We want a radio-controlled toy tank on mecanum wheels for kids from eight up. It drives forwards, sideways and diagonally, spins on the spot, and shoots soaked gel beads from a turret that tips up and down. It comes with a handset that runs on batteries any shop sells. It's a cheap toy, so cost matters a great deal. Plan on 100,000 sets a year. We're a plastics moulder with hand assembly benches. Our moulds take two slides at most, and anything that can go together the wrong way round will.

The tank must fit in 300 x 200 mm, 200 mm high with the barrel level, and tank plus handset should stay under 1.2 kg ready to play. It runs from a 3.7 V lithium-ion pack that comes out for charging, and has to last 25 minutes of mixed play, which we reckon at 11 W. It should do 8 km/h on a hard floor. The barrel goes from level to at least 25 degrees up, and stays where it's left with the power off.

Beads are 7 to 8 mm once soaked, and they're wet, so expect water inside. I want room for 50 of the big ones, three shots a second on a fresh battery, and a hit on a target 5 m away, but no more than 0.08 J per bead. Kids will lean on it: 110 N down on the bonnet and a 50 N sideways shove on the turret mustn't break anything. Toy safety rules apply, so no battery may be reachable without a tool, and the door screws must stay with their doors.

---

**What the brief asks of the structure**

Driving loads are small, because the tank itself weighs about 1.03 kg. The child sets the loads. With 110 N on the bonnet, 64 mm ahead of the middle and between axles 164 mm apart, the front axle takes 110 × 146/164 = 98 N. With the tank's own weight that is about 51 N on each front wheel. The sideways shove acts 49 mm above the deck, a moment of 2.45 N·m. The other enemy is water from the beads.

**Aiming without a turning turret**

A turret that slews needs a ring bearing, a seventh motor and wires through a turning joint. The tank already spins on the spot, so the vehicle does the aiming. The turret only pitches, between two fixed supports. Sideways travel needs each wheel driven on its own, so there are four wheel motors, one for the lift and one for the launcher.

**A wheel that rolls round**

Each 88 mm wheel has ten rollers at 45°, carried at both ends. Split rollers on a central lug would leave a gap in the middle of the tread. The tyre is 16 mm across in the middle and 12.8 mm at its ends. At the handover between rollers, 18° off centre, the tyre's end stands at 36 cos 18° + 15.7 × 0.219 + 6.4 × 0.976 = 43.9 mm, against 44. Eight of the same rollers would dip by 0.3 mm.

The soft TPE tyre is moulded over an ABS core that turns on a 2 mm hardened steel pin. Two ABS hub plates close over the pins. Their screws are unevenly spaced, so they meet in one way only. Left- and right-handed wheels need separate hub moulds, and like hands stand on the diagonals. A wheel on the wrong corner would spoil the sideways drive. Each inner hub therefore has a raised ring, of 20 mm radius on right-handed wheels and 26.5 mm on left-handed ones, and beside each wheel the body has a lug in the way of the other hand's ring. A wrong wheel meets it 1.1 mm before its seat and binds, while the right one runs clear by 0.8 mm. This adds no mould.

**Wheel drive: speed against push**

A 17,000 rpm motor through three spur stages (36/12 × 36/12 × 38/12 = 28.5) gives 596 rpm, or 9.9 km/h with no load. At 90% a stage, the motor's lasting 0.9 mN·m becomes 0.019 N·m at the wheel, and its 2.9 mN·m stall becomes 0.06. Rolling drag of 5% of the weight asks 0.0056 N·m a wheel, which costs 9% of the speed and leaves about 9 km/h. Leaving out one 3:1 stage would give 30 km/h unloaded and little more than a third of the push.

The gears are moulded acetal, module 0.5. Both trains of an axle share a case of two identical halves, so one mould makes all four pieces. As a roller passes, its contact with the ground moves up to 10 mm outward, so the 5 mm steel axle is loaded up to 30.5 mm outside its bearing: 51 × 30.5/12.3 = 126 MPa, little for hardened steel. The outer bearing sees up to 96 N over 5 × 8.4 mm, or 2.3 MPa.

**Lifting the barrel and holding it**

Gearing at the trunnion would work on a short radius. A toothed arc under the turret's belly has a 58 mm radius, so 0.2 N·m is only 3.4 N at its teeth. Even with its weight 50 mm off the pivot, a turret of some 0.2 kg asks only 0.1 N·m. The 9,000 rpm motor drives a worm, a spur stage and the arc, 36 × 4.2 × 145/12 = 1827 to 1, so 30° takes about a second.

The worm's lead angle is 4.8°, so the turret can't drive it back. That also means a child's hand could strip the teeth. A sprung crown clutch under the arc therefore slips at about 0.2 N·m (an estimate), against 0.27 N·m that the motor can give for good.

**Shooting soft wet beads**

Flywheels need motors that spin between shots, and one fixed gap for beads that vary by 1 mm. A spring piston draws power only while it fires. One turn of a sector gear draws the piston back about 19 mm and lets it go. A cam on the same gear pulls the nozzle back for one bead, and a spring closes it again.

The piston spring works from 5.0 to about 8.6 N. The train is 56/12 × 36/11 × 36/9 = 61 to 1. Its peak need is 0.075 N·m and its mean 0.033, against 0.129 stalled and 0.040 lasting. Under the mean load the sector turns 3.4 times a second.

The barrel is aluminium tube with a 7.4 mm bore for 50 mm, then 8.5 mm so that the bead flies free. The hopper's rear ramp stands at 55° and still falls by 25° with the barrel right up.

**Keeping water off the electronics**

A dam and a weep hole in the turret send water out on the deck. The well under the belly has two drains and the floor has six. A kerb rings the opening over the battery bay. Drips can still reach the tank's two boards, so these must be coated with clear lacquer, with their sockets masked; the coating isn't in the model yet.

**Power, wires and handset**

The pack is a 1.3 Ah cell rated at 13 A; all six motors stalled draw about 8 A. It plugs in through a two-pole 15 A connector. Its charging lead and the firmware have yet to be designed. Four thin wires leave the turret through the hollow right trunnion and run down inside the support in a slack bow, so pitching doesn't pull them.

The handset holds two AA cells. Sticks and keys press one silicone mat over tact switches, which is cheaper than potentiometers. All three battery door screws are captive M2.5 in brass inserts.

**Made for the mould and the bench**

At 100,000 sets, injection moulding pays for every shell, hub and gear. Shells are ABS with 1.5 mm walls and about 1° of draft. No mould should need more than two slides, which the mould designs must confirm. The pieces made in other ways are the pressed silicone key mat, the circuit boards, the turned brass worm, the hardened steel axle, the sawn and bored barrel and coiled springs. Motors, pins, O-rings and screws are bought. Nearly all screws are one 2.3 mm cross-head type.

The chassis takes its speaker, switch, gear cases and board from above. The body gets its trim, turret and lift, then drops on and takes six screws from below. The wheels follow, each with one screw, and then the pack and its door. For service, those six screws open the hull, and the body's wires have enough slack to unplug.

**Check against the brief**

- Size: met. 267 x 182 mm against 300 x 200, and 176 mm high against 200 with the barrel level; about 214 mm high with it right up.
- Mass: estimated at 1.18 kg with the handset, from 1.15 kg of parts and 0.03 kg of wires and components. Fifty 8 mm beads add 50 × 0.27 = 13 g, which leaves only about 7 g under the limit; to be weighed.
- Running time: 3.7 × 1.3/11 = 0.44 h, or 26 minutes. That is almost no margin, and at 3 A a cell gives less than its rating, so a larger one may be needed; to be tested.
- Speed: about 9 km/h by calculation; to be tested.
- Elevation: met, 0 to 30° between solid stops, against 25°. Holding without power needs both the worm and the clutch, which slips at about twice the turret's estimated 0.1 N·m; to be tested.
- Beads: about 26 cm³ at 55% filling holds 53 of 8 mm. That is only three above the target and rests on the filling, so it is to be tested. The hopper's outlet is only 10 mm wide and the feed below it 9 mm, so bridging must be tested.
- Rate: 3.4 shots a second at 3.7 V by calculation, dropping as the pack empties; to be tested.
- Energy and reach: a 7.5 mm bead is estimated at 20 m/s and 0.045 J, and 7 or 8 mm ones at 14 m/s. Both targets are to be tested.
- 110 N on the bonnet: the axles hold. Even with all 120 N, tank included, on one front wheel, they see 120 × 30.5/12.3 = 298 MPa, against 640 or so for hardened bolt steel. The 1.5 mm bonnet has no ribs at that spot and thins to 0.9 mm under the louvres. Its bending must be worked out, and ribs added if it is too weak. At the same 120 N, a roller pin loaded near its end sees 113 × 6.9/0.785 = 990 MPa, which would bend a plain one, so the forty pins are hardened, at a slightly higher price. To be tested.
- 50 N on the turret: the weakest place. With supports and feet 5.1 mm thick, if the feet alone resist and share evenly, each of the four screws would pull with 2450/(4 × 2.5) = 245 N, and double if one support takes it all. Doubled, that would press 490/9.9 = 49 MPa on the deck under a screw's head, more than ABS's 40 or so. Above its ribs, one upright alone would see 50 × 33/31 = 53 MPa, which is too much as well. The supports are therefore 8.1 mm thick and stand on feet 14.7 mm wide, with the screws about midway. One support alone then pulls its two screws with 2450/(2 × 7.1) = 173 N each, or 17 MPa under a head, and its upright sees 50 × 33/63 = 26 MPa. Ribs under the deck run across below the feet and out to the side pods. The deck's bending and the screws' pull-out from the ABS remain to be calculated. To be tested first.
- Battery access: met, both doors need a screwdriver and keep their screws, whose 2.5 mm threads can't drop through the 2.1 mm holes.
- Other toy safety rules: not shown. Swelling beads, projectiles, drops and motor heat must be assessed before release.
- Water: led out by drains, and the tank's two boards are still to be coated, with their sockets masked, at a small cost; to be tested.
- Wrong assembly: open. The wheels are keyed, but nine sockets on the main board are alike, so plugs can be swapped. They need differing connectors.
- Cost: not costed. Parts, moulds and bench time must be priced.

design.py (build123d, millimetres) builds the pieces and their assembly, and ends with product, the parts list, where each made piece names the folder of its shop programs. Its other words: bodies: what moves as one, the first standing still; joins: how the copies of a body hold; joints: a tree, each at 0 in the pose drawn; stops: copies that meet at the end of a range; couples: gears, screws, belts and cables; followers: pushed along until they touch; rolls: how it runs on the floor; springs: their two ends; cables: drawn only; order: each copy with the way it comes from, and how far; show: about six seconds of the product at work; along: threaded on before the wire is fixed; beside: lies by the product; limbs: a latch, tab or flap that bends as part of its piece; yearly: how many are made in a year; spec: the ratings, loads, sizes and flows of such a product; drives: what moves each axis; tools: tool points with their payload. Part 1 of 4:

FILE: design.py
"""Radio-controlled mecanum toy tank with a gel bead turret, and its handset. The nose points to -y, the vehicle's left to +x."""
from functools import cache
from math import acos, atan2, cos, degrees, dist, pi, radians, sin, tan

from build123d import *


# ---- Moulding and screws
WALL, DRAFT, PIN_DRAFT, GATE_ROOM = 1.5, 1.0, 0.6, 0.5
SCREW_D, SCREW_L, SHORT_SCREW_L, PILOT, CLEAR = 2.3, 8, 6, 1.8, 2.6  # cross-head screws for plastics
BOSS_D, WELL_D, WELL_OUT, SEAT = 4.4, 5.0, 7.4, 1.8  # boss, well for the head, and the floor under the head
PIN_D, PIN_RUN, PIN_TIGHT, PIN_NIP = 2, 2.2, 1.98, 1.92  # tight: a pin's seat, or on a motor's shaft, whose straight knurl is 2.1 across; nip: between two flats
# the battery doors' captive screws: the thread is driven once through the door's lip and then stays behind it
CAPTIVE_D, CAPTIVE_PITCH, CAPTIVE_L, CAPTIVE_NECK, CAPTIVE_LIP, INSERT_D, INSERT_L = 2.5, 0.45, 10, 1.8, 2.1, 3.5, 4

# ---- Wheels
WHEELBASE, TRACK, WHEEL_R = 164, 145, 44
ROLLERS, SLANT, ROLLER_CIRCLE = 10, 45, 36
ROLLER_L, COLLAR_D, COLLAR_L, SLEEVE_END_D, SLEEVE_T, ROLLER_PIN_L = 35, 12.2, 1.8, 12.8, 0.8, 40
CORE_D, CORE_L = 12.2, 22  # the band of the core that keys the tyre
HUB_HALF, HUB_R, HUB_WALL, DRUM_R, LUG_R, LUG_PLAY = 17.6, 28.5, 1.2, 22.2, 4.6, 0.4
CAP_R, CAP_SPOKES, CAP_TURN, DISH = 23.5, 5, 22, 8
HUB_SCREWS, HUB_SCREW_CIRCLE, CAP_PEG, CAP_FLAT = (0, 108, 252), 15, 9, 22.9  # the screws are uneven, so that the plates meet in one way only
HEX_AF, DRIVER_D, AXLE_D = 6.5, 9, 5
KEY_RINGS, KEY_HIGH, KEY_GAP = {1: 20, -1: 26.5}, 1.9, 0.8  # by hand: the ring on the inner hub, which a lug on the body stops at the wrong corners
# side (1: left), end (1: rear), and how far the top roller stands ahead of the axle
WHEELS = {"front right": (-1, -1, -3), "rear right": (-1, 1, 13), "front left": (1, -1, 4.5), "rear left": (1, 1, 20)}

# ---- Gearing, module 0.5 with 20 degree flanks
MODULE, SHIFT, FACE, STEP = 0.5, 0.3, 3, 3.5
PINION_Z, WHEEL_Z, OUTPUT_Z = 12, 36, 38
STAGE = MODULE * (PINION_Z + WHEEL_Z) / 2
LAST_STAGE = MODULE * (PINION_Z + OUTPUT_Z) / 2
MOTOR_D, MOTOR_FLAT, MOTOR_L, MOTOR_SHAFT, MOTOR_NOSE = 20, 15, 25, 7.5, 1.8  # 130-size can; gears stand MOTOR_NOSE off its face
MOTOR_FACE, FIRST_GEAR, CASE_HALF, CASE_HIGH, CASE_WALL = 29.5, 31.5, 44.8, 10.3, 1.2
MOTOR_AT = LAST_STAGE + 2 * STAGE
CASE_SCREWS = [(-15, 14), (15, 14)]
AXLE_FROM, AXLE_BOSS, AXLE_BOSS_HALF, AXLE_TO, GEAR_PIN_L, MOTOR_LEAD_X = 7, 52, 4.3, 69, 16, 3.4

# ---- Hull
SILL, FLOOR, DECK, HUMP, BOSS_Z = 38, 25, 84, 87, 61
# y, then (x, z) of the sill, the fender's edge, the foot of the bevel and the deck's edge
DECK_ROWS = [(120, (48.8, SILL), (48, 78.5), (31, 82.7), (24.2, HUMP)), (46, (48.8, SILL), (48, 78.5), (41, 79.3), (33, HUMP)),
             (38.5, (48.8, SILL), (48, 78.5), (42, 79.3), (37, DECK)), (-44, (48.8, SILL), (48, 78.5), (44, 79.3), (37.6, DECK))]
BONNET_ROWS = [(-24, (52.3, SILL), (51.5, 83.8), (48.8, 84.2), (45.6, 89.4)), (-84, (52, SILL), (51.2, 79.6), (42.4, 80.3), (38.4, 85.5)),
               (-144, (51.4, SILL), (50.4, 69), (30, 69), (28.6, 75.6))]
NOSE = [(30.2, -140.6, SILL), (31, -135.8, 70.7), (50.4, -126.5, 72.2), (31, -128.4, 78.7)]  # foot, brow, corner, bonnet's edge
BUMPER, BUMPER_Z = [(52.3, -122), (52.3, -130.4), (30.4, -141.2)], 50.5
TAIL = [(30, 116, SILL), (26, 104.5, HUMP), (48, 102.5, 78.5)]
POD_X, POD_Y, POD_END, POD_LIP = 73, 35, 32, 42.5
POD_PLAN = [(36, -POD_LIP), (57, -POD_LIP), (75, 1 - POD_Y), (75, POD_Y - 1), (57, POD_LIP), (36, POD_LIP)]
POD_SECTION = [(POD_X, SILL), (72.5, 62), (57, 77.4), (40, 78.8)]
RIB_PITCH, RIB_W, RIB_T, RIB_PEGS, PEG_D = 22.2, 9.2, 1.7, (49, 55), 2.4
RIB_SEAT = [(69.4, 63), (69.1, 72), (61.4, 78.9), (44.6, 78.9)]
SILL_PITCH, SILL_PAD = 13.3, 10.2
PANEL_TOP, PANEL_SLOPE = (0, -44, 90.2), 4.2
LOUVRE, SLATS, SLAT_PITCH = [(4.6, 0), (6.7, -39.5), (19.3, -39.5), (25.4, 0)], 8, 4.3
STRIP_AT, STRIP_SLOPE = (43, -89.4, 80.2), 10.8
STRIP, STRIP_PEGS = [(0, 0), (-7, -33.6), (4, -27.4), (4, -1)], [(1.4, -8), (-1, -25)]
DECK_PLATE, PLATE_SCREWS = [(22.6, 51), (30, 51), (25.4, 100), (0, 103)], [(-18.5, 95), (18.5, 95)]
LAMPS, LAMP_PITCH, LAMP_D, LAMP_FOOT = 5, 12.35, 7.8, 68.4
CORNER_LAMPS, CORNER_LAMP = [(-41.5, 60.3), (41.5, 60.3)], (12.4, 6.8)
WELL_HALF, WELL = 22.3, [(14.5, DECK + 0.5), (36, 77), (49, 76.4), (63, HUMP + 0.5)]  # room for the turret's belly
ARC_SLOT, WIRE_SLOT, DRAIN_D = (-3.6, -15.5, 3.6, 40), (5.2, 11), 2.5  # the first passes no bead, the second a JST PH plug of 5.8 x 4.5
WELL_DRAINS, FLOOR_DRAINS = [(-18, 47.5), (18, 47.5)], [(x, y) for x in (-8, 8) for y in (-36, 36, 62)]
HULL_SCREWS = [(s * x, y) for s in (-1, 1) for x, y in ((33, -108), (61, 0), (20, 102))]
BAY_X, BAY_Y, BAY_TOP, DOOR_T, DOOR_SCREW, DOOR_TABS, NAIL_NOTCH = 17, 27.5, 45.4, 1.5, (23.5, -19), (-14, 14), (16.5, -13.5, 22, -4.5)
PACK_D, PACK_L, PACK_X = 18.4, 54, -7.2  # sleeved 18500 cell with its protection board
PLUG_X, PLUG_SIZE, PLUG_PITCH, TIE_POST, TIE_D, LEAD_Y, KERB = 10.5, (10.2, 20, 5.2), 5, (13, -18.3), 3.6, -21.1, 2.1  # XT30 pair, and the post to which its lead is tied
DECK_RIB_X, DECK_RIB_Y, DECK_RIB_Z = 33.1, (-32, 60), 70.5  # ribs that carry the turret
SPEAKER_AT, SPEAKER_D, SWITCH_AT, SWITCH_EARS, SWITCH_PITCH, SWITCH_HIGH, KNOB_L = (39, 3), 28, (-36.8, 0, FLOOR + 8), 19, 4.7, 9.4, 9
BOARD_AT, BOARD_SIZE, BOARD_HOLES, BOARD_T = (0, -65, 59), (60, 76), (48, 68), 1.6
# the main board's sockets, their pins along y, and its inlet, with its pins along x
SOCKETS = {"rear left": (26, 23), "front left": (26, 14), "speaker": (26, -8), "nose lamps": (26, -22),
           "rear right": (-26, 23), "front right": (-26, 14), "lift": (-26, -1), "launcher": (-26, -10), "muzzle lamp": (-26, -22)}
SOCKET_PITCH, SMALL_PITCH, INLET, INLET_PITCH, SWITCH_SOCKET, LAMP_SOCKET = 2, 1.25, (14, 31), 3.96, (-16, 33), (10, 4)  # JST PH, Molex PicoBlade, JST VH
LAMP_BOARD_AT, LAMP_BOARD_SIZE, LAMP_BOARD_HOLES = (0, -118, 57), (50, 18), [(-21, 4), (21, 4)]

# ---- Turret: its pieces lie with X along the barrel, Y up and Z toward the right side, about the pivot
PIVOT, PITCH, PITCH_RANGE = (0, 18, 133), 12, (0, 30)
SIDE, ROOF = 21.3, 40
CHIN, HEEL = (42, DECK - PIVOT[2]), (-72.5, -7)  # the corners that meet the deck and the deck plate at the ends of the range
TURRET_SCREWS = [(-58.3, 20.5), (-47.5, -16.5), (43.2, 34.6), (37, -37), (98, -10)]
SHROUD_R, SLEEVE_R, LOBE_R, LOBE_AT, SHROUD_STEP, SHROUD_END, MUZZLE_END = 10.7, 11.5, 5.8, -12, 95, 135, 148.6
GRILLE, GRILLE_PITCH = (115, -8.4, 23, 6), 2.7
TRUNNION_D, SUPPORT_IN, SUPPORT_OUT, SUPPORT_TOE, HEAD_R = 13, 21.9, 30, 36.6, 21.8
SUPPORT = [(-20, -8), (-19, -21), (-13.2, -29.3), (-6.5, -36.6), (-2.5, -49), (41.3, -49), (38, -36), (30, -25), (21, -5)]
SUPPORT_SCREWS, SUPPORT_RIBS, SUPPORT_WEB, SUPPORT_BOSS, WIRE_HOLE, WIRE_X, TRUNNION_GATE = (6.5, 35), (6.5, 27), 2.2, 29, 16, 24.3, 5.6
DISC_R, DISC_TEETH, DISC_BACK, DISC_FACE, DISC_RIVETS = 24.6, 28, 30.4, 35.5, 6
LID, LID_TRAVEL, HATCH, LID_TOP = (-21, 29.5, 48), 34, (-18, 38, 10.4), 42.7
RAIL_FROM, CATCH_AT, CATCH_NOSE, CATCH_BEND = 32, 18, 1.3, 4.5
DAM_AT, WEEP = 19, (20, -46.2, 23.5, -44.2)  # a rib across the belly, and the hole ahead of it that lets the beads' water out on the deck
RACK_MODULE, RACK_Z, RACK_TEETH, LIFT_AT = 0.8, 145, 17, -80  # the toothed arc under the belly, and where its pinion stands
LIFT_SPLIT, LIFT_HALVES, LIFT_PINION_END, CLUTCH_AT = -7, {1: 10.2, -1: 14.4}, 9.2, -12.1
CLUTCH_Z, WORM_PINION_Z, WORM_WHEEL_ANGLE = 42, 10, 191
WORM_REACH, WORM_D, WORM_L, WORM_BORE = 9.2, 6, 12, 1.984  # the bore is drilled 5/64 inch
CROWN_R, CROWN_HIGH, CROWN_FLANK = 3.8, 0.7, 35  # the slip clutch's ramps
LIFT_SCREWS, LIFT_EARS = [(-23.4, -11), (16, -1.6)], {1: 14, -1: -6.4}

# ---- Launcher
BORE, CYLINDER_D, CYLINDER_FROM, CYLINDER_TO, COLLAR_AT = 16.8, 19.8, -16.5, 10.5, -4
FEED, FEED_D, BARREL_D, BARREL_BORE, BARREL_FROM, BARREL_TO, MUZZLE_SEAT = 33, 9, 10, 7.4, 44.2, 138, 138.6
DRIVEN_L, RELIEF_D = 50, 8.5  # so far the air drives a bead; from there the barrel is wider than the bead
HOPPER_WALL, HOPPER_LAP, HOPPER_KNEE, HOPPER_RIM, HOPPER_HALF, HOPPER_FRONT, HOPPER_RAMP = 1.1, 2, 20, 38, 18.4, 56.2, 55
BREECH_D, BREECH_FROM, BREECH_TO, NECK_D, NECK_TOP, CHAMBER_D, THROAT_AT = 12.8, 27, 51, 11.4, 10.6, 9.3, 38.5
SPIGOT_D, SPIGOT_END, NOZZLE_BORE, NOZZLE_FLANGE, FLANGE_D, FLANGE_T, NOZZLE_TIP = 6.55, 27.2, 7, 23.8, 12.4, 1.6, 38.35
PISTON_RING, NOZZLE_RING, BEAD_RING = (13.5, 2), (5, 1), (6.7, 1.5)  # O-rings of stock nitrile, 70 Shore A: bore and cord
PISTON_GROOVE, NOZZLE_GROOVE, NOZZLE_RING_AT, BEAD_RING_SEAT = 12.6, 5.22, 25.4, 1.3
TAPPET_Z, TAPPET_TRAVEL, TAPPET_END, TAPPET_TOP = (13.7, 15.5), 9.6, -33.5, 5.5
TAPPET_TAIL, TAPPET_TAIL_HALF, TAPPET_SPRING_Z, TAPPET_STOP = 2.5, 1.8, 14.1, (-2.4, -0.6)  # the spring lies on the tail, between the piston's top guide and the rib that stops the tappet
PISTON_BACK, PISTON_SEAT, RACK_LINE, RACK_FIRST, SHORT_TOOTH, RING_AT, PISTON_TRAVEL = -26, 7.4, -6.7, -24.4, -6.3, 7.6, 21
GUIDE_FACE, GUIDE_D, GUIDE_LUG, GUIDE_TAIL = -50.5, 8.3, (1.5, 5.4), -55.2
SECTOR_MODULE, SECTOR_Z, SECTOR_TEETH, BULL_Z, BULL_AT, RATCHET_Z, LONG_Z, GUN_PINION_Z = 0.8, 16, 6, 56, 10.2, 10, 11, 9
CAM_R, CAM_W, CAM_END_R, CAM_AT, CAM_DWELL, CAM_RAMP = 12.3, 1.6, 3.3, 95, 42, 78
SECTOR = (-26, RACK_LINE - SECTOR_MODULE * SECTOR_Z / 2)
TRAIN_ANGLE, PAWL_PIVOT, PAWL_SPRING = -35, (-37.5, -25.5), (-28.5, -24.5, -33.2)
GUN_HALF, GUN_BACK, GUN_TOP, GUN_STEP, GUN_MOTOR_FACE = 17.2, -52, 11.6, 7.2, 11.8
GUN_SCREWS, GUN_STUDS = [(-38, 12), (27, -15.5), (-20, -34)], [(-46, -3), (34, -2)]
GUN_ROOM = [(GUN_BACK, -6.4), (-49, -7.9), (-46, -7.9), (-41.3, -16), (-41.3, -29.5), (-34, -34.4), (-22, -38.4), (21, -38.4), (21, -24), (33, -19.5), (42.6, -8),
            (42.6, GUN_STEP), (19, GUN_STEP), (14.6, GUN_TOP), (-18, GUN_TOP), (-24, 17), (GUN_BACK, 17)]
# wire, outside diameter, active coils, free length, fitted length
PISTON_SPRING = (0.7, 8, 28, 84, PISTON_SEAT - GUIDE_FACE)
TAPPET_SEAT = GUN_BACK + 0.15
TAPPET_SPRING = (0.45, 5.8, 12.5, 30, TAPPET_END - TAPPET_SEAT)
CLICK_SPRING = (0.25, 3.6, 6, 11, PAWL_SPRING[1] - PAWL_SPRING[2])
CLUTCH_SPRING = (0.6, 6, 8, 17.6, LIFT_HALVES[1] - CLUTCH_AT - LIFT_PINION_END)

# ---- Handset: its pieces lie with the seam at z = 0 and the keys up
HANDSET_AT, HANDSET_TURN, HANDSET_TILT = (-181.9, -32.2), -49, 15
GRIP_DEEP, BELOW, PANEL_Z, PLATEAU_Z, KEY_TOP, RADIO_TOP, RADIO_T = 14.5, -34, 16, 18, 18.5, 11.2, 1.2
STICK_X, STICK_Y, STICK_Z, STICK_ARM, STICK_TOP, STICK_SWING, DOME_R, DOME_H = 51.8, 11, 14.2, 9, 35, 6, 14.5, 5.5
HANDSET_SCREWS = [(s * x, y) for s in (-1, 1) for x, y in ((66, -24), (67, 2))]
RADIO_SIZE, RADIO_AT, RADIO_HOLES = (128, 46), (0, 1.4), [(-35, -15), (35, -15), (-36.3, 20.5), (36.3, 20.5)]
TACT_HIGH, MAT_Z, MAT_T, MAT_FEET = 1.5, 13.2, 0.7, [(x, y) for x in (-23.5, 23.5) for y in (-6, 6)]  # the board's tact switches, and the key mat over them
CELL_Y, CELL_Z, CELL_L, CELL_BAY, CELL_STOP, CELL_TIP = (-5.5, 9.5), -7.4, 50.3, 28.4, 26, 26.6  # AA cells, IEC LR6
CONTACT_T, CONTACT_W, CONTACT_H, CONTACT_SLOT, TAG_W, TAG_L = 0.4, 11, 12.6, 1.1, 2.6, 5.4
CELL_DOOR_SCREWS, HANDSET_SWITCH, PILOT_LAMP = [(-35, 2), (35, 2)], (-54, -10, -11.9), (0, 22.6)  # the lamp shines through a hole
RADIO_INLET, CELL_NOTCH = (-44, -16), (-4.5, -17.8, 4.5, -13)

CUT, KEEP, OVER = Mode.SUBTRACT, Mode.INTERSECT, Rot(180, 0, 0)
FRONT = Plane((0, 0, 0), (1, 0, 0), (0, -1, 0))  # sketch x and z, toward the nose
FLANK = Plane((0, 0, 0), (0, 1, 0), (1, 0, 0))  # sketch y and z, toward +x
ALONG_Y = Plane((0, 0, 0), (0, 0, 1), (0, 1, 0))  # sketch z and x, toward +y


# ======================================================================== features that recur
def polar(r, angle, about=(0, 0)):
    return (about[0] + r * cos(radians(angle)), about[1] + r * sin(radians(angle)))


def rect(x0, y0, x1, y1):
    return [(x0, y0), (x1, y0), (x1, y1), (x0, y1)]


def both_sides(points):
    """A half outline, and its mirror image in x."""
    return [*points, *((-x, y) for x, y in reversed(points) if x)]


def sided(points, side):
    return [(side * x, y) for x, y in points]


def sided_y(points):
    """The same spots on a piece that is turned over about X."""
    return [(x, -y) for x, y in points]


def inset(points, by):
    """The outline with each edge moved inward; by is one distance, or one for each edge."""
    edges = list(zip(points, [*points[1:], points[0]]))
    way = 1 if sum(a[0] * b[1] - b[0] * a[1] for a, b in edges) > 0 else -1
    lines = []
    for (a, b), d in zip(edges, by if isinstance(by, list) else [by] * len(edges)):
        nx, ny = way * (a[1] - b[1]) / dist(a, b), way * (b[0] - a[0]) / dist(a, b)
        lines.append((nx, ny, nx * a[0] + ny * a[1] + d))
    return [((c * e - b * f) / (a * e - b * d), (a * f - c * d) / (a * e - b * d)) for (a, b, c), (d, e, f) in zip([lines[-1], *lines], lines)]


def lean(height, draft=DRAFT):
    return height * tan(radians(draft))


def ruled(*rings, on=Plane.XY, mode=Mode.ADD):
    """A ruled loft through polygons, whose flat sides stay planes."""
    rings = [[Vector(*p) for p in ring] for ring in rings]
    faces = [Face(Wire.make_polygon(ring)) for ring in (rings[0], rings[-1])]
    for low, high in zip(rings, rings[1:]):
        for a, b, c, d in zip(low, [*low[1:], low[0]], [*high[1:], high[0]], high):
            flat = abs((b - a).cross(d - a).normalized().dot(c - a)) < 1e-7
            faces.append(Face(Wire.make_polygon([a, b, c, d])) if flat else Face.make_surface_from_curves(Edge.make_line(a, b), Edge.make_line(d, c)))
    add(on.location * Solid(Shell(faces)).fix(), mode=mode)


def at_height(points, z):
    return [(x, y, z) for x, y in points]


def block(points, z0, z1, draft=DRAFT, on=Plane.XY, mode=Mode.ADD):
    """Extrudes an outline from z0 to z1; it narrows on the way by the draft."""
    ruled(at_height(points, z0), at_height(inset(points, lean(abs(z1 - z0), draft)), z1), on=on, mode=mode)


def pad(sketch, z0, z1, draft=0, on=Plane.XY, mode=Mode.ADD):
    """The same for a sketch with curves."""
    solids = [extrude(face, abs(z1 - z0), dir=(0, 0, 1), taper=draft, mode=Mode.PRIVATE).solid() for face in sketch.faces()]
    add([on.location * Pos(0, 0, z0) * (s if (s.center().Z > 0) == (z1 > z0) else s.mirror(Plane.XY)) for s in solids], mode=mode)


def turned(profile, at=(0, 0), on=Plane.XY, mode=Mode.ADD):
    """Revolves a profile of (radius, z) about an axis along z."""
    face = Face(Wire.make_polygon([(r, 0, z) for r, z in profile]))
    add(on.location * Pos(*at) * Solid.revolve(face, 360, Axis.Z), mode=mode)


def post(d, z0, z1, at=(0, 0), draft=PIN_DRAFT, on=Plane.XY, mode=Mode.ADD):
    """A round boss or pocket from its root at z0 to its tip at z1, where it is d across."""
    turned([(0, z0), (d / 2 + lean(abs(z1 - z0), draft), z0), (d / 2, z1), (0, z1)], at, on, mode)


def hole(d, z0, z1, at=(0, 0), on=Plane.XY):
    post(d, z0, z1, at, 0, on, CUT)


def pilot(z, way, at=(0, 0), deep=SCREW_L, on=Plane.XY):
    """The hole in which a screw cuts its thread, with a lead-in at its mouth z."""
    turned([(0, z), (SCREW_D / 2 + 0.1, z), (PILOT / 2 + 0.03, z + way * 0.4), (PILOT / 2 + 0.03 - lean(deep, PIN_DRAFT), z + way * deep), (0, z + way * deep)], at, on, CUT)


def pin_seat(mouth, floor, at=(0, 0), d=PIN_D + 0.15):
    """A blind hole for a pin. One that must find a standing pin has a wide funnel, and room for the two halves' scatter; one for a press fit is tight for its last 5 mm."""
    lead = 0.3 if d < PIN_D else 0.5
    eased = [(d / 2 + lean(floor - mouth - 5, 0.52), mouth + lead)] if d < PIN_D and floor - mouth > 8 else []
    turned([(0, mouth), (d / 2 + lead + 0.1 * len(eased), mouth), *eased, (d / 2, floor - 5 if eased else mouth + lead), (d / 2, floor), (0, floor)], at, mode=CUT)


def insert_seat(z, at):
    """For a door's screw whose head bears at z: room for its thread to drop clear, and over that the shoulder onto which it draws its insert."""
    r, top = INSERT_D / 2 - 0.04, z + CAPTIVE_L
    turned([(0, z), (CAPTIVE_D / 2 + 0.2, z), (CAPTIVE_D / 2 + 0.15, top - INSERT_L), (r, top - INSERT_L), (r, top - 0.3), (r + 0.3, top), (0, top)], at, mode=CUT)


def screw_posts(spots, root, well):
    """Posts from root to the seam at z = 0. One half has wells for the heads; the other's bosses reach into them."""
    with Locations(*spots):
        post(WELL_OUT, root, 0) if well else post(BOSS_D, root, -1)


def screw_holes(spots, root, well, play=0.1):
    with Locations(*spots):
        if well:
            seat, clear = BOSS_D / 2 + play, CLEAR / 2 + play - 0.1
            turned([(0, 0), (seat + 0.05, 0), (seat, 1), (clear, 1), (clear, 1 + SEAT), (WELL_D / 2, 1 + SEAT), (WELL_D / 2 + lean(root, PIN_DRAFT), root), (0, root)], mode=CUT)
        else:
            pilot(-1, 1, deep=SCREW_L - 1)


def through(a, b, c, outward):
    """The plane through three points, facing outward."""
    normal = (Vector(b) - Vector(a)).cross(Vector(c) - Vector(a))
    return Plane(a, z_dir=normal if normal.dot(Vector(outward)) > 0 else -normal)


def trim(planes, skin=0):
    for plane in planes:
        split(bisect_by=plane.offset(-skin), keep=Keep.BOTTOM)


def flipped(point):
    return (-point[0], *point[1:])


def rounded(points, r):
    with BuildSketch() as s:
        Polygon(*points)
        fillet(s.vertices(), r)
    return s.sketch


def slot(x, y, long, wide, angle=0):
    with BuildSketch() as s:
        with Locations((x, y)):
            SlotOverall(long, wide, rotation=angle)
    return s.sketch


def hexagon(across_flats):
    return [polar(across_flats / 2 / cos(pi / 6), 60 * k) for k in range(6)]


def root_r(module, z, shift):
    return module * (z / 2 - 1.25 + shift)


@cache
def teeth(z, shift, module=MODULE, count=None, hub_r=None):
    """Involute teeth, the first on +X, each 0.1 module thin for backlash. With count: that many, closed by the root circle or at hub_r."""
    flank = radians(20)
    base, tip, root = module * z / 2 * cos(flank), module * (z / 2 + 0.9 + shift), root_r(module, z, shift)
    involute = lambda a: tan(a) - a
    half = lambda r: degrees((pi / 2 + 2 * shift * tan(flank) - 0.1) / z + involute(flank) - involute(acos(base / max(r, base))))
    start, pitch, n = max(base, root), 360 / z, count or z
    with BuildSketch() as s:
        with BuildLine():
            for k in range(n):
                for way in (-1, 1):
                    ThreePointArc(*(polar(r, k * pitch + way * half(r)) for r in (start, (start + tip) / 2, tip)))
                    if start > root:
                        Line(*(polar(r, k * pitch + way * half(r)) for r in (root, start)))
                Line(polar(tip, k * pitch - half(tip)), polar(tip, k * pitch + half(tip)))
                if k < n - 1 or not count:
                    Line(polar(root, k * pitch + half(root)), polar(root, (k + 1) * pitch - half(root)))
            first, last = -half(root), (n - 1) * pitch + half(root)
            if hub_r:
                Polyline(polar(root, last), polar(hub_r, last + 6), polar(hub_r, first - 6), polar(root, first))
            elif count:
                ThreePointArc(polar(root, last), polar(root, (first + last) / 2 + 180), polar(root, first))
        make_face()
    return s.sketch


def meshed(turn, z, other_z, toward):
    """How a gear stands that meshes with one of z teeth, which stands at turn and sees it toward that angle."""
    return toward + 180 + 180 / other_z - (turn - toward) * z / other_z


# ======================================================================== hull
FRONT_FACE = through(NOSE[0], NOSE[1], flipped(NOSE[1]), (0, -1, 0))
LAMP_FACE = through(NOSE[1], NOSE[3], flipped(NOSE[3]), (0, -1, 1))
NOSE_FACES = [FRONT_FACE, through(*NOSE[:3], (1, -1, 0)), through(*map(flipped, NOSE[:3]), (-1, -1, 0))]
TAIL_FACES = [through(TAIL[0], TAIL[1], flipped(TAIL[1]), (0, 1, 0)), through(*TAIL, (1, 1, 0)), through(*map(flipped, TAIL), (-1, 1, 0))]
PANEL = Plane(Pos(PANEL_TOP) * Rot(PANEL_SLOPE, 0, 0))
LAMP_Y = (NOSE[1][1] + NOSE[3][1]) / 2


def open_below(points, skin):
    """A section that starts and ends at the sill, skin smaller, and reaching past the sill if it is a room."""
    return inset(points, [skin] * (len(points) - 1) + [-skin])


def strip_plane(side):
    return Plane(Pos(side * STRIP_AT[0], *STRIP_AT[1:]) * Rot(STRIP_SLOPE, 0, 0))


def bonnet(skin):
    with BuildPart() as p:
        sections = []
        for y, sill, edge, foot, top in BONNET_ROWS:
            bevel = [edge] if skin else [(edge[0], edge[1] - 1.2), (edge[0] - 1.1, edge[1])]
            sections.append(Face(Wire.make_polygon([(x, y, z) for x, z in open_below(both_sides([sill, *bevel, foot, top]), skin)])))
        loft(sections)
        # the raised panel round the louvres
        outline = inset(both_sides([(30, 6), (26.6, -47.5)]), skin)
        rims = [Pos(0, 0, -skin - down) * rounded(inset(outline, -1.1 * down), 8 - skin + 1.1 * down) for down in (0, 4)]
        add(PANEL.location * loft(rims, mode=Mode.PRIVATE))
        trim([*NOSE_FACES, LAMP_FACE, through((0, -37, 89.4), (0, -32, 83.5), (1, -37, 89.4), (0, 1, 1))], skin)
    return p.part


def pod(skin):
    """The left side pod with the seats of its three ribs."""
    with BuildPart() as p:
        section = [*POD_SECTION, (POD_SECTION[-1][0], SILL)]
        block(open_below(section, skin), -POD_LIP - 1, POD_LIP + 1, 0, FRONT)
        for k in (-1, 0, 1):
            seat = inset([*RIB_SEAT, (RIB_SEAT[-1][0], RIB_SEAT[0][1])], skin)
            half = RIB_W / 2 - 0.8 - skin
            ruled(*([(x, k * RIB_PITCH + way * (half + lean(RIB_SEAT[-1][1] - z, 2)), z) for x, z in seat] for way in (-1, 1)))
        plan = rect(36, skin - POD_END, 80, POD_END - skin) if skin else POD_PLAN
        block(plan, SILL - 2, DECK, PIN_DRAFT, mode=KEEP)
    return p.part


@cache
def wheel_arches():
    """What is hollow under the lips of the pods, ahead of and behind them."""
    with BuildPart() as p:
        for end, x in ((-1, BONNET_ROWS[0][1][0]), (1, DECK_ROWS[0][1][0])):
            block(rect(x + 0.2, end * (POD_END + 0.1), POD_X + 5, end * 50), SILL - 2, DECK, PIN_DRAFT)
        block([(45, SILL - 2), (POD_X - 1.3, SILL - 2), (70.9, 61.3), (56.3, 75.8), (45, 76.7)], -55, 55, 0, FRONT, KEEP)
        mirror(about=Plane.YZ)
    return p.part


def belly_well(grow):
    with BuildPart() as p:
        section = inset([*WELL, (WELL[-1][0], 95), (WELL[0][0], 95)], -grow)
        ruled(*([(way * (WELL_HALF + grow + lean(z - WELL[1][1])), y, z) for y, z in section] for way in (-1, 1)))
    return p.part


@cache
def hull(skin=0):
    """The body's outer shape, or with skin the room that far inside it."""
    with BuildPart() as p:
        ruled(*([(x, y, z) for x, z in open_below(both_sides(half), skin)] for y, *half in DECK_ROWS))
        trim(TAIL_FACES, skin)
        add([bonnet(skin), pod(skin), pod(skin).mirror(Plane.YZ)])
        add(belly_well(skin), mode=CUT)
    return p.part


def nose_windows(play):
    with BuildSketch() as s:
        with Locations((0, 61)):
            RectangleRounded(52.4 - play, 14.6 - play, 2)
        with Locations(*CORNER_LAMPS):
            RectangleRounded(CORNER_LAMP[0] - play, CORNER_LAMP[1] - play, 0.8)
        with Locations((-40.3, 44.7), (40.3, 44.7)):
            SlotOverall(11 - play, 5.6 - play)
    return s.sketch


def lamp_holes(play):
    """Ovals of four arcs, drawn along z: on the sloping face they look round."""
    a, b = (LAMP_D - play) / 2, (LAMP_D * LAMP_FACE.z_dir.Z - play) / 2
    diagonal = dist((a, 0), (0, b))
    end = diagonal * (diagonal - a + b) / (2 * a)
    x, y = polar(end, degrees(atan2(a, b)), (a - end, 0))
    with BuildSketch() as oval:
        with BuildLine():
            for way in (-1, 1):
                ThreePointArc((way * x, -y), (way * a, 0), (way * x, y))
                ThreePointArc((-x, way * y), (0, way * b), (x, way * y))
        make_face()
    with BuildSketch() as s:
        with Locations((0, LAMP_Y)), GridLocations(LAMP_PITCH, 0, LAMPS, 1):
            add(oval.sketch)
    return s.sketch


def lamp_board_screws():
    return [(LAMP_BOARD_AT[0] + x, LAMP_BOARD_AT[1] + y) for x, y in LAMP_BOARD_HOLES]


LIFT_AXIS = polar(RACK_MODULE * (RACK_Z + PINION_Z) / 2, -180 - LIFT_AT, PIVOT[1:])
LIFT_EAR_Z = 3.4
SUPPORT_SPOTS = [(side * SUPPORT_BOSS, PIVOT[1] - u) for side in (-1, 1) for u in SUPPORT_SCREWS]
LIFT_MOUNTS = [(LIFT_SPLIT - side * (LIFT_HALVES[side] + 5.6), LIFT_AXIS[0] - along) for side, along in LIFT_EARS.items()]


def axle_notches(mode=Mode.ADD):
    """In the body's sides, over the axles' bearings."""
    with Locations(*[(0, end * WHEELBASE / 2) for end in (-1, 1)]):
        block(both_sides([(AXLE_BOSS_HALF + 1.1, SILL - 1), (AXLE_BOSS_HALF + 0.1, WHEEL_R + AXLE_BOSS_HALF + 0.1)]), -54, 54, 0, FLANK, mode)


@cache
def make_body():
    with BuildPart() as inside:
        with Locations(*HULL_SCREWS[1::3]):
            block(rect(-2.5, -2.9, 2.5, 2.9), DECK, 68.4, PIN_DRAFT)
        # bosses for the chassis, the lamp board and the lift gearbox
        for spots, z in ((HULL_SCREWS, BOSS_Z), (lamp_board_screws(), LAMP_BOARD_AT[2] + BOARD_T), (LIFT_MOUNTS, LIFT_AXIS[1] + LIFT_EAR_Z)):
            with Locations(*spots):
                post(BOSS_D, 92, z)
                pilot(z, 1, deep=13 if z < 70 else SCREW_L - 0.8)
        # ribs beside the supports' screws, and across under the feet out to the pods
        for side in (-1, 1):
            block(rect(side * DECK_RIB_X - 0.75, DECK_RIB_Y[0], side * DECK_RIB_X + 0.75, DECK_RIB_Y[1]), 92, DECK_RIB_Z, PIN_DRAFT)
        for x, y in SUPPORT_SPOTS:
            block(sided(rect(SUPPORT_IN, y + 3.25, POD_X, y + 4.75), x / abs(x)), 92, DECK_RIB_Z + 0.5, PIN_DRAFT)
        add(hull(WALL / 2), mode=KEEP)
    with BuildPart() as dishes:  # round the bezels of the corner lamps
        with BuildSketch() as rings:
            with Locations(*CORNER_LAMPS):
                RectangleRounded(CORNER_LAMP[0] + 3.8, CORNER_LAMP[1] + 7, 2.5)
                RectangleRounded(CORNER_LAMP[0] + 1.4, CORNER_LAMP[1] + 1.6, 1.4, mode=CUT)
        pad(rings.sketch, 120, 145, on=FRONT)
        add(nose_plug(0.4), mode=CUT)
    with BuildPart() as p:
        add(hull())
        block(both_sides(BUMPER), SILL, BUMPER_Z, 1.5)
        add([hull(WALL), wheel_arches(), dishes.part], mode=CUT)
        add(inside.part)
        for side, end, _ in WHEELS.values():  # beside each wheel, a lug that stops the ring of one of the other hand
            root, y = (BONNET_ROWS[1] if end < 0 else DECK_ROWS[0])[1][0] - WALL / 2, end * (WHEELBASE / 2 - KEY_RINGS[side * end])
            block(rect(side * root, y - 0.75, side * (TRACK / 2 - HUB_HALF - KEY_GAP), y + 0.75), SILL, SILL + 12)
        # nose: windows, rivets round the wide lens, five round lamps
        pad(nose_windows(0), 124, 144, on=FRONT, mode=CUT)
        rivets = [(x, z) for x in (-20, -6.7, 6.7, 20) for z in (52.4, 69.4)] + [(x, z) for x in (-28.3, 28.3) for z in (57, 65)]
        with Locations(*[(x, NOSE[0][1] + (z - SILL) * (NOSE[1][1] - NOSE[0][1]) / (NOSE[1][2] - SILL), z) for x, z in rivets]):
            post(1.2, 0.4, -0.4, draft=5, on=FRONT, mode=CUT)
        pad(lamp_holes(0), 68, 82, mode=CUT)
        for side in (-1, 1):
            # a bevelled recess for each louvre, and a plinth for each strip
            rims = [Pos(0, 0, z) * rounded(inset(sided(LOUVRE, side), -out), 2.5 + out) for z, out in ((-0.6, 0.15), (0.6, 3))]
            add(PANEL.location * loft(rims, mode=Mode.PRIVATE), mode=CUT)
            block(inset(sided(STRIP, side), -0.6), -1.7, 0, 14, strip_plane(side))
            for spot in sided(STRIP_PEGS, side):
                post(PEG_D + 0.1, -3.5, 0.1, spot, 12, strip_plane(side), CUT)
        with Locations(*[(side * x, k * RIB_PITCH) for side in (-1, 1) for x in RIB_PEGS for k in (-1, 0, 1)]):
            hole(PEG_D + 0.1, 75, 82)
        with Locations(*PLATE_SCREWS):
            turned([(0, HUMP - 0.5), (5, HUMP - 0.5), (4.8, HUMP - 3.4), (BOSS_D / 2, HUMP - 3.4), (BOSS_D / 2 - 0.1, HUMP - 11), (0, HUMP - 11)])
            hole(7.2, HUMP - 1.8, HUMP + 1)
            pilot(HUMP - 1.8, -1)
        # the deck's screw holes, the way for the turret's wires, the slot for the toothed arc, the well's drains
        with Locations(*SUPPORT_SPOTS):
            hole(CLEAR, DECK - WALL - 0.1, DECK + 1)
        with Locations((0.7 - WIRE_X, PIVOT[1] - WIRE_HOLE)):
            pad(rounded(rect(-WIRE_SLOT[0] / 2, -WIRE_SLOT[1] / 2, WIRE_SLOT[0] / 2, WIRE_SLOT[1] / 2), 0.8), DECK - 3, DECK + 1, mode=CUT)
        block(rect(*ARC_SLOT), HUMP + 2, 73, mode=CUT)
        with Locations(*WELL_DRAINS):
            hole(DRAIN_D, 73, 79)
        axle_notches(CUT)
    return p.part


@cache
def nose_plug(skin):
    """What lies more than skin behind the three faces of the nose."""
    with BuildPart() as p:
        block(rect(-60, -150, 60, -110), 30, 80, 0)
        trim(NOSE_FACES, skin)
    return p.part


def make_nose_lens():
    with BuildPart() as web:
        block(rect(-48, 41, 48, 65), 120, 145, 0, FRONT)
        add(nose_plug(WALL), mode=KEEP)
    with BuildPart() as p:
        pad(nose_windows(0.3), 120, 145, on=FRONT)
        add(nose_plug(-0.1), mode=KEEP)
        add(web.part)
        # the round face in the wide lens, and the two fog lamps
        for x, z, d in ((0, 61, 13), (-37.6, 44.7, 4.2), (37.6, 44.7, 4.2)):
            post(d, 130, 142, (x, z), 1, FRONT)
        add(nose_plug(-0.5), mode=KEEP)
        add(nose_plug(WALL + 1.2), mode=CUT)
    return p.part


def make_lamp_strip():
    with BuildPart() as bar:
        block(rect(-29, LAMP_Y - 1.5, 29, LAMP_Y + 4.2), 66, 82, 0)
        trim([LAMP_FACE], WALL)
    with BuildPart() as p:
        pad(lamp_holes(0.15), 66, 82, PIN_DRAFT)
        trim([LAMP_FACE], -0.3)
        add(bar.part)
        split(bisect_by=LAMP_FACE.offset(-WALL - 1.2), keep=Keep.TOP)
        split(bisect_by=Plane.XY.offset(LAMP_FOOT), keep=Keep.TOP)
    return p.part


def make_louvre(side):
    with BuildPart() as p:
        pad(rounded(sided(LOUVRE, side), 2.5), 0, 1.4)
        with Locations(*[(0, -SLAT_PITCH * (k + 0.7)) for k in range(SLATS)]):
            block(rect(-30, -0.5, 30, 0.5), 1.5, 1, 25, mode=CUT)
    return p.part


def make_fender_strip(side):
    with BuildPart() as p:
        ruled(*(at_height(inset(sided(STRIP, side), by), z) for by, z in ((0, 0), (0.02, 0.6), (0.6, 1.3))))
        with BuildSketch() as border:
            Polygon(*inset(sided(STRIP, side), 1))
            Polygon(*inset(sided(STRIP, side), 1.45), mode=CUT)
        pad(border.sketch, 1.05, 1.4, mode=CUT)
        with Locations(*sided(STRIP_PEGS, side)):
            post(PEG_D - 0.1, 0, -1.6, draft=1)
    return p.part


def make_flank_rib():
    """A bent strap, lying in x and z about y = 0."""
    with BuildPart() as p:
        foot, knee, shoulder, tip = RIB_SEAT
        under = [(foot[0], 65.6), knee, shoulder, (tip[0] + 1.2, tip[1])]
        over = [(foot[0] + RIB_T, 64.2), (knee[0] + RIB_T, knee[1] + 0.8), (shoulder[0] + 0.6, shoulder[1] + RIB_T), (tip[0] + 1.2, tip[1] + 1.6)]
        edge = [(x + (u - x) * 0.6, z + (w - z) * 0.6) for (x, z), (u, w) in zip(under, over)]
        ruled(*([(x, y, z) for x, z in (*under, *top[::-1])] for y, top in ((-RIB_W / 2, edge), (1.8 - RIB_W / 2, over), (RIB_W / 2 - 1.8, over), (RIB_W / 2, edge))))
        with Locations(*[(x, 0) for x in RIB_PEGS]):
            post(PEG_D - 0.05, tip[1], tip[1] - 2.4)
    return p.part


def make_deck_plate():
    with BuildPart() as p:
        block(both_sides([(WELL_HALF + 0.3, WELL[-1][0]), *DECK_PLATE]), 0, 1.5, 3)
        with Locations(*PLATE_SCREWS):
            post(6.9, 0, -1.8, draft=1)
            turned([(0, -0.4), (2.4, -0.4), (2.6, 0.6), (3.5, 1.5), (0, 1.5)], mode=CUT)
            hole(CLEAR, -2, 0)
        pad(slot(0, 90.5, 21, 1.6), -1, 2, mode=CUT)
        # two ribs that stop the raised turret
        ahead, up, _ = (Rot(0, 0, PITCH_RANGE[1]) * Pos(*HEEL)).position
        with Locations((0, PIVOT[1] - ahead - 2)), GridLocations(5, 0, 2, 1):
            block(rect(-0.75, -5, 0.75, 5), 1.4, PIVOT[2] + up - HUMP + 0.04)
    return p.part


def switch_seat(floor):
    """About the slide switch's plate, its length along X: a tower that is hollow from below, and two bosses."""
    block(rect(-7.8, -5.4, 7.8, 5.4), floor + 0.8, 0)
    with Locations((-SWITCH_EARS / 2, 0), (SWITCH_EARS / 2, 0)):
        post(BOSS_D, floor + 0.8, 0)


def switch_holes(floor):
    block(rect(-6.2, -4.1, 6.2, 4.1), floor - 2, -1.3, mode=CUT)
    block(rect(-3.3, -1.8, 3.3, 1.8), -2, 1, 0, mode=CUT)
    for way in (-1, 1):
        pilot(0, -1, (way * SWITCH_EARS / 2, 0), SHORT_SCREW_L + 0.2)


WELL_TOPS = Pos(0, 0, BOSS_Z + 1) * OVER
SWITCH = Pos(SWITCH_AT) * Rot(0, 0, 90)
# Y from the axle toward the motors
GEAR_CASES = [Pos(0, end * WHEELBASE / 2, WHEEL_R) * Rot(0, 0, 90 + 90 * end) for end in (-1, 1)]
CASE_SPOTS = [tuple((case * Pos(*spot)).position)[:2] for case in GEAR_CASES for spot in CASE_SCREWS]
BOARD_SCREWS = [(BOARD_AT[0] + a * BOARD_HOLES[0] / 2, BOARD_AT[1] + b * BOARD_HOLES[1] / 2) for a in (-1, 1) for b in (-1, 1)]


def sill(skin):
    with BuildPart() as p:
        with BuildSketch(FRONT) as s:
            Polygon(*inset(rect(-POD_X - 0.2, FLOOR + 0.05, POD_X + 0.2, SILL + 30), skin))
            Polygon(*inset([(-POD_X + 1, FLOOR - 5), (POD_X - 1, FLOOR - 5), (POD_X, SILL), (POD_X + 1, SILL + 20), (-POD_X - 1, SILL + 20), (-POD_X, SILL)], skin), mode=KEEP)
            fillet(s.vertices().sort_by(Axis.Y)[:2], 12.5 - skin)
        extrude(amount=POD_END + 2, both=True)
    return p.part


@cache
def tub(skin=0):
    """The chassis's outer shape, or with skin the room that far inside it."""
    rim = both_sides([BUMPER[2], (51.6, -130.6), (52.1, -96), (52.3, -20), (48.8, 20), (48.8, 112), (30, 116)])
    floor = both_sides([(22, -119), (34, -110), (44, -96), (44.2, -20), (44, 20), (44, 101), (27, 105)])
    with BuildPart() as p:
        add(sill(1.1 + skin))
        block(inset(rect(-80, -POD_END, 80, POD_END), skin), SILL, FLOOR, 2, mode=KEEP)
        slopes = [skin * k for k in (1.9, *[1.3] * 11, 1.9, 2)]
        ruled(at_height(inset(floor, [k * 0.35 for k in slopes]), FLOOR + skin), at_height(inset(rim, slopes), SILL))
    return p.part


def door_outline(play):
    with BuildSketch() as s:
        RectangleRounded(2 * (BAY_X + 2 - play), 2 * (BAY_Y + 2 - play), 1.5)
        with Locations((DOOR_SCREW[0] - 3, DOOR_SCREW[1])):
            SlotOverall(14 - 2 * play, 8 - 2 * play)
    return s.sketch


def battery_bay(grow=0):
    block(inset(rect(-BAY_X - 0.2, -BAY_Y - 0.2, BAY_X + 0.2, BAY_Y + 0.2), -grow), FLOOR + grow, BAY_TOP + grow, mode=Mode.ADD if grow else CUT)


def grille_holes():
    return [polar(r, 360 * k / n, SPEAKER_AT) for r, n in ((0, 1), (3.6, 6), (7.2, 12), (10.8, 16)) for k in range(n)]


@cache
def make_chassis():
    with BuildPart() as pads:
        with GridLocations(0, SILL_PITCH, 1, 5):
            for side in (-1, 1):
                block(rect(side * 56, -SILL_PAD / 2, side * 80, SILL_PAD / 2), SILL, FLOOR, 2)
        add(sill(0), mode=KEEP)
    with BuildPart() as wells:
        with Locations(WELL_TOPS):
            screw_posts(sided_y(HULL_SCREWS), BOSS_Z - FLOOR, True)
        add(Pos(0, 0, SILL) * Box(200, 300, 60, align=(Align.CENTER, Align.CENTER, Align.MAX), mode=Mode.PRIVATE) - tub(WALL / 2), mode=CUT)
    inner = FLOOR + WALL
    with BuildPart() as p:
        add([tub(), pads.part])
        add(tub(WALL), mode=CUT)
        add(wells.part)
        # battery bay, with a ledge for the door, a notch for a nail and a rib beside the pack; drains
        battery_bay(1.4)
        block(rect(-BAY_X - 3.6, -BAY_Y - 3.6, BAY_X + 3.6, BAY_Y + 3.6), inner - 0.5, FLOOR + 3)
        post(10.6, inner - 0.5, FLOOR + 3, DOOR_SCREW)
        post(INSERT_D + 3.5, inner, FLOOR + CAPTIVE_L, DOOR_SCREW)
        block(inset(rect(*NAIL_NOTCH), -1.3), inner - 0.5, FLOOR + DOOR_T + 2.2)
        battery_bay()
        pad(door_outline(0), FLOOR - 1, FLOOR + DOOR_T, mode=CUT)
        block(rect(*NAIL_NOTCH), FLOOR - 1, FLOOR + DOOR_T + 0.9, 3, mode=CUT)
        insert_seat(FLOOR, DOOR_SCREW)
        with Locations(*FLOOR_DRAINS):
            hole(DRAIN_D, FLOOR - 1, inner + 1)
        block(rect(PACK_X + PACK_D / 2 + 0.2, -BAY_Y - 0.6, PACK_X + PACK_D / 2 + 1.6, 10), BAY_TOP, BAY_TOP - 12, PIN_DRAFT)
        with Locations(*[(-BAY_X, y) for y in DOOR_TABS]):
            block(rect(-3, -3.8, 0.8, 3.8), BAY_TOP + 2, FLOOR + 3, mode=CUT)
        # the plug passes this window, whose kerb keeps drips out, and its lead is tied to the post
        window = rect(PLUG_X - 5.7, LEAD_Y - 5.5, PLUG_X + 5.7, LEAD_Y + 0.8)
        block(inset(window, -1.4), BAY_TOP + 1, BAY_TOP + KERB)
        pad(rounded(window, 1), BAY_TOP - 1, BAY_TOP + 3, mode=CUT)
        post(TIE_D - 0.1, BAY_TOP + 1.3, BAY_TOP + KERB + 4.2, TIE_POST)
        hole(1.4, BAY_TOP + KERB, BAY_TOP + KERB + 5, TIE_POST)
        # posts and ribs under the gear cases, posts for the board
        for spots, z in ((CASE_SPOTS, WHEEL_R - 1.6), (BOARD_SCREWS, BOARD_AT[2])):
            with Locations(*spots):
                post(BOSS_D, inner - 0.5, z)
                pilot(z, -1, deep=14)
        with Locations(*GEAR_CASES):
            for y in (-8, MOTOR_AT + 3):
                block(rect(-38, y - 0.6, 38, y + 0.6), inner - 0.5 - WHEEL_R, -CASE_HIGH - CASE_WALL)
        # speaker seat and grille, switch seat
        r = SPEAKER_D / 2 + 0.1
        turned([(r - 1.3, inner - 0.2), (r + 1.3, inner - 0.2), (r + 1.2, inner + 3.8), (r + 0.05, inner + 3.8), (r, inner + 1.4), (r - 1.2, inner + 1.4)], SPEAKER_AT)
        with Locations(*grille_holes()):
            hole(1.8, FLOOR - 1, inner + 2)
        with Locations(SWITCH):
            switch_seat(FLOOR - SWITCH_AT[2])
            switch_holes(FLOOR - SWITCH_AT[2])
        with Locations(WELL_TOPS):
            screw_holes(sided_y(HULL_SCREWS), BOSS_Z - FLOOR + 2, True, 0.25)
    return p.part


def make_battery_door():
    with BuildPart() as p:
        pad(door_outline(0.25), FLOOR, FLOOR + DOOR_T)
        with Locations(*[(-BAY_X, y) for y in DOOR_TABS]):
            block(rect(-4, -3.3, 0.5, 3.3), FLOOR, FLOOR + DOOR_T, 0, mode=CUT)
            block([(0.5, FLOOR + 1), (1.9, FLOOR + 1), (1.8, FLOOR + 4.4), (-2.8, FLOOR + 4.4), (-2.8, FLOOR + 3.5), (-1.8, FLOOR + 3.2), (0.55, FLOOR + 3.2)], -3, 3, 0, FRONT)
        hole(CAPTIVE_LIP, FLOOR, FLOOR + DOOR_T, DOOR_SCREW)
    return p.part


# ======================================================================== turret
def panel(points, top, bevels, deep, skin):
    """A raised part of a shell: its outline at the seam, its side at top, each edge bevelled; with skin, the room inside it."""
    foot, knee, share = -top / 10, top - deep - 0.6 * skin, 1 - 0.4 * skin / deep
    ruled(at_height(inset(points, skin + lean(foot)), foot), at_height(inset(points, skin + lean(knee)), knee),
          at_height(inset(points, [skin + lean(top - skin) + b * share for b in bevels]), top - skin))

def teardrop(skin):
    """Section of the shroud's front half and of the muzzle, round the bore and the lamp under it."""
    big, small = SLEEVE_R - skin, LOBE_R - skin
    slope = degrees(acos((big - small) / -LOBE_AT))
    with BuildSketch() as s:
        with BuildLine():
            a, b = ([polar(r, 180 + way * slope, (v, 0)) for way in (-1, 1)] for r, v in ((big, 0), (small, LOBE_AT)))
            ThreePointArc(a[0], (big, 0), a[1])
            ThreePointArc(b[0], (LOBE_AT - small, 0), b[1])
            Line(a[0], b[0])
            Line(a[1], b[1])
        make_face()
    return s.sketch


@cache
def turret(skin=0):
    """The right half of the turret's outer shape, or with skin the room that far inside it."""
    with BuildPart() as p:
        panel([(-67, -8), (-55, -9.5), (-57, -22.4), (-53.5, -31), (-47.5, -35.5), (-22, -43.1), (0, -47), CHIN, (46.3, -44), (48.7, -12), (50, ROOF), (-44, ROOF), (-67, 23.5)],
              SIDE, [0.6, 0.6, 0.6, 0.6, 0.6, 0.6, 2, 3, 2.5, 0, 13.5, 0, 0], 4.5, skin)
        # rear box, cheek, brow and forehead
        panel([(-76.5, 15), HEEL, (-67, -10), (-27.6, -10), (-25, 12.8), (-47, 13.6), (-53, 18.6), (-71.5, 18.6)], 25.5, [1, 1, 1, 0, 1, 1, 1, 1], 2.5, skin)
        panel([(22.6, 20), (24, 0), (28.5, -14), (52, -16), (56.6, -12.4), (58.6, 20)], 24, [0, 0, 4.5, 3, 0.4, 0], 2.7, skin)
        tail = [] if skin else [(19, 15.6), (23, 6), (25.4, -4.5), (30.2, -0.7), (31.7, 6)]
        panel([(26, 31), (24.4, 21.5), *tail, (39, 13.2), (58.3, 13.2), (63.7, 21.3), (65.2, 30.6)], 26.5, [0.3] * (len(tail) + 3) + [3.5, 4, 1], 1.6, skin)
        crown = ROOF - 0.2 if skin else ROOF + 1.5
        panel([(26.8, 22), (62.6, 22), (50.6, crown), (29.9, crown)], 26, [0, 1.5, 10.6, 0], 5.4, skin)
        # the barrel's shroud
        r = SHROUD_R - skin
        turned([(0, 52), (r, 52), (r, SHROUD_STEP + 4), (0, SHROUD_STEP + 4)], on=FLANK)
        start, end = SHROUD_STEP + 1.2 + skin, SHROUD_END + skin
        pad(teardrop(skin), start, end, on=FLANK)
        add(FLANK.location * loft([Pos(0, 0, start - 1.2) * teardrop(skin + 1), Pos(0, 0, start) * teardrop(skin)], mode=Mode.PRIVATE))
        split(bisect_by=Plane.XY.offset(-skin), keep=Keep.TOP)
    return p.part


ARC_START = LIFT_AT - (RACK_TEETH - 3) * 360 / RACK_Z  # with the turret level, the arc's last tooth but two stands at the lift pinion


def lid_track(mode=Mode.ADD):
    block(rect(LID[1] - 1, ROOF - 0.2, LID[2] + 0.4, 45), 12.4, -1, -1, mode=mode)


def hatch(mode=Mode.ADD):
    """The opening under the lid."""
    block(rect(HATCH[0], 36.5, HATCH[1], 42), -1, HATCH[2], mode=mode)


def catch_notches(mode=Mode.ADD):
    for u in (CATCH_AT, CATCH_AT - LID_TRAVEL):
        block([(HATCH[2] - 0.4, u - CATCH_NOSE - 0.3), (HATCH[2] + CATCH_NOSE - 0.15, u), (HATCH[2] - 0.4, u + CATCH_NOSE + 0.3)], 37, 41, 0, ALONG_Y, mode)


def on_bevel(points, deep):
    """A shallow recess in the bevel between the turret's side and its roof."""
    ruled(*([(u, v, SIDE - (v - 26.2) / 3 + up) for u, v in inset(points, -0.4 * up)] for up in (-deep, 0.8)), mode=CUT)


@cache
def shell_blank():
    """What the two shells have alike, as on the right."""
    with BuildPart() as grille_rim:
        pad(slot(*GRILLE[:2], GRILLE[2] + 2.4, GRILLE[3] + 2.2), 13, 1, 1)
        pad(teardrop(0.5), SHROUD_STEP, SHROUD_END, on=FLANK, mode=CUT)
    with BuildPart() as p:
        add(turret())
        pad(Rot(0, 0, ARC_START) * teeth(RACK_Z, -SHIFT, RACK_MODULE, RACK_TEETH, 40), 0, 3)
        post(TRUNNION_D, SIDE - 1, DISC_FACE - 0.5)
        add(turret(WALL), mode=CUT)
        post(TRUNNION_D - 3.9, DISC_FACE + 1, SIDE - 3, mode=CUT)
        lid_track(CUT)
        hatch(CUT)
        # vent slot in its sunk panel, triangle, three fine grooves, panel of the rear box, the cheek's notches, the shroud's grille
        block(rect(-29.5, 30.4, 19.5, 33.6), 23, 15, 1.5, mode=CUT)
        on_bevel([(-37.5, 29.9), (26.6, 29.9), (28.4, ROOF + 1), (-41, ROOF + 1)], 0.35)
        on_bevel([(-58, 27), (-44.5, 27), (-45.5, 35.5)], 0.6)
        for k in range(3):
            on_bevel(rect(-8, 26.2 + 1.1 * k, 20, 26.7 + 1.1 * k), 0.3)
        block([(-72.7, 9.6), (-68, -3), (-37, -3), (-38.3, 7), (-48, 7.7), (-53.8, 13.2), (-69.1, 13.4)], 25.6, 24.9, 40, mode=CUT)
        for v in (7, -2):
            pad(slot(54, v, 21, 5.6), 24.1, 23.35, 10, mode=CUT)
        ruled(*([(u, v, 22.35 + 0.6 * (v + 12.5) + up) for u, v in inset(rect(29.6, -13.4, 33.6, -11), -0.3 * up)] for up in (-0.6, 0.8)), mode=CUT)
        block([(-46, -21.5), (-41, -19), (-30.6, -31.3), (-35.5, -34)], SIDE - 0.5, SIDE + 0.4, 30)
        pad(slot(*GRILLE), 13, 1, 1, mode=CUT)
        add(grille_rim.part, mode=CUT)
    return p.part


@cache
def make_shell(side):
    """side 1: the right shell, with the screws' wells and the way for the wires; -1: the left, with their bosses."""
    with BuildPart() as posts:
        screw_posts(TURRET_SCREWS, 28, side > 0)
        if side > 0:
            with Locations(TURRET_SCREWS[2]):
                block(rect(-3.1, 0, 3.1, 5), 28, 0, PIN_DRAFT)
        else:  # a fin in the spring guide's slot keeps its bayonet shut
            block(rect(GUIDE_TAIL - 4, -0.75, GUIDE_TAIL + 1.75, 0.75), 28, 0, 0.52)
        block(rect(DAM_AT - 1.6, -50, DAM_AT, -41.5), 28, 0, PIN_DRAFT)
        with Locations(*GUN_STUDS):  # sockets for the launcher's studs
            post(6.8, 28, GUN_HALF + CASE_WALL, draft=2)
            post(4.2, GUN_HALF, 28, mode=CUT)
        add(turret(WALL * 0.8), mode=KEEP)
    with BuildPart() as p:
        add([shell_blank(), posts.part])
        screw_holes(TURRET_SCREWS, 28, side > 0)
        if side > 0:
            block(rect(-2.4, -11.5, 2.4, -3), DISC_FACE + 1, SIDE - 3, mode=CUT)
            catch_notches(CUT)
        else:
            block(rect(*WEEP), SIDE + 1, SIDE - 6, 0, mode=CUT)
            mirror(about=Plane.XY, mode=Mode.REPLACE)
    return p.part


def make_lid():
    """Lies as in the turret, shut."""
    back, shoulder, front = LID
    under, tip, edge = ROOF + 0.15, HATCH[0] + LID_TRAVEL + 0.2, HATCH[2] - 0.25
    with BuildPart() as p:
        block(rect(-16.4, back, 16.4, shoulder), under, under + 0.8, 3, ALONG_Y)
        ruled(at_height(inset(rect(-16.4, back, 16.4, shoulder), lean(0.8, 3)), under + 0.8), at_height(rect(-12, back + 3.5, 12, shoulder - 0.2), LID_TOP), on=ALONG_Y)
        block(rect(-12.1, shoulder - 3, 12.1, front), under, LID_TOP, 3, ALONG_Y)
        # two hooked rails
        for way in (-1, 1):
            rail = [(under, edge - 2.05), (under, edge), (38, edge), (38, edge + 1.65), (36.8, edge + 1.65), (36.8, edge - 1.95)]
            block([(v, way * w) for v, w in rail], RAIL_FROM if way > 0 else tip, HATCH[1] - 0.2, 0, FLANK)
        # a springy finger whose nose clicks into the hatch's edge, shut and open
        block([(edge - 1.9, RAIL_FROM + 1), (edge - 1.75, tip), (edge, tip), (edge, CATCH_AT - CATCH_NOSE), (edge + CATCH_NOSE, CATCH_AT), (edge, CATCH_AT + CATCH_NOSE), (edge - 0.05, RAIL_FROM + 1)], 37, 39.2, 0, ALONG_Y)
        # the border and two sets of grip lines
        with BuildSketch() as lines:
            with Locations((0, 15.5)):
                RectangleRounded(20.6, 60, 1.2)
                RectangleRounded(19.2, 58.6, 0.6, mode=CUT)
            with Locations((0, -1.5), (0, 32.5)), GridLocations(3.2, 0, 5, 1):
                Rectangle(0.9, 19)
        pad(lines.sketch, LID_TOP - 0.4, LID_TOP + 1, on=ALONG_Y, mode=CUT)
    return p.part
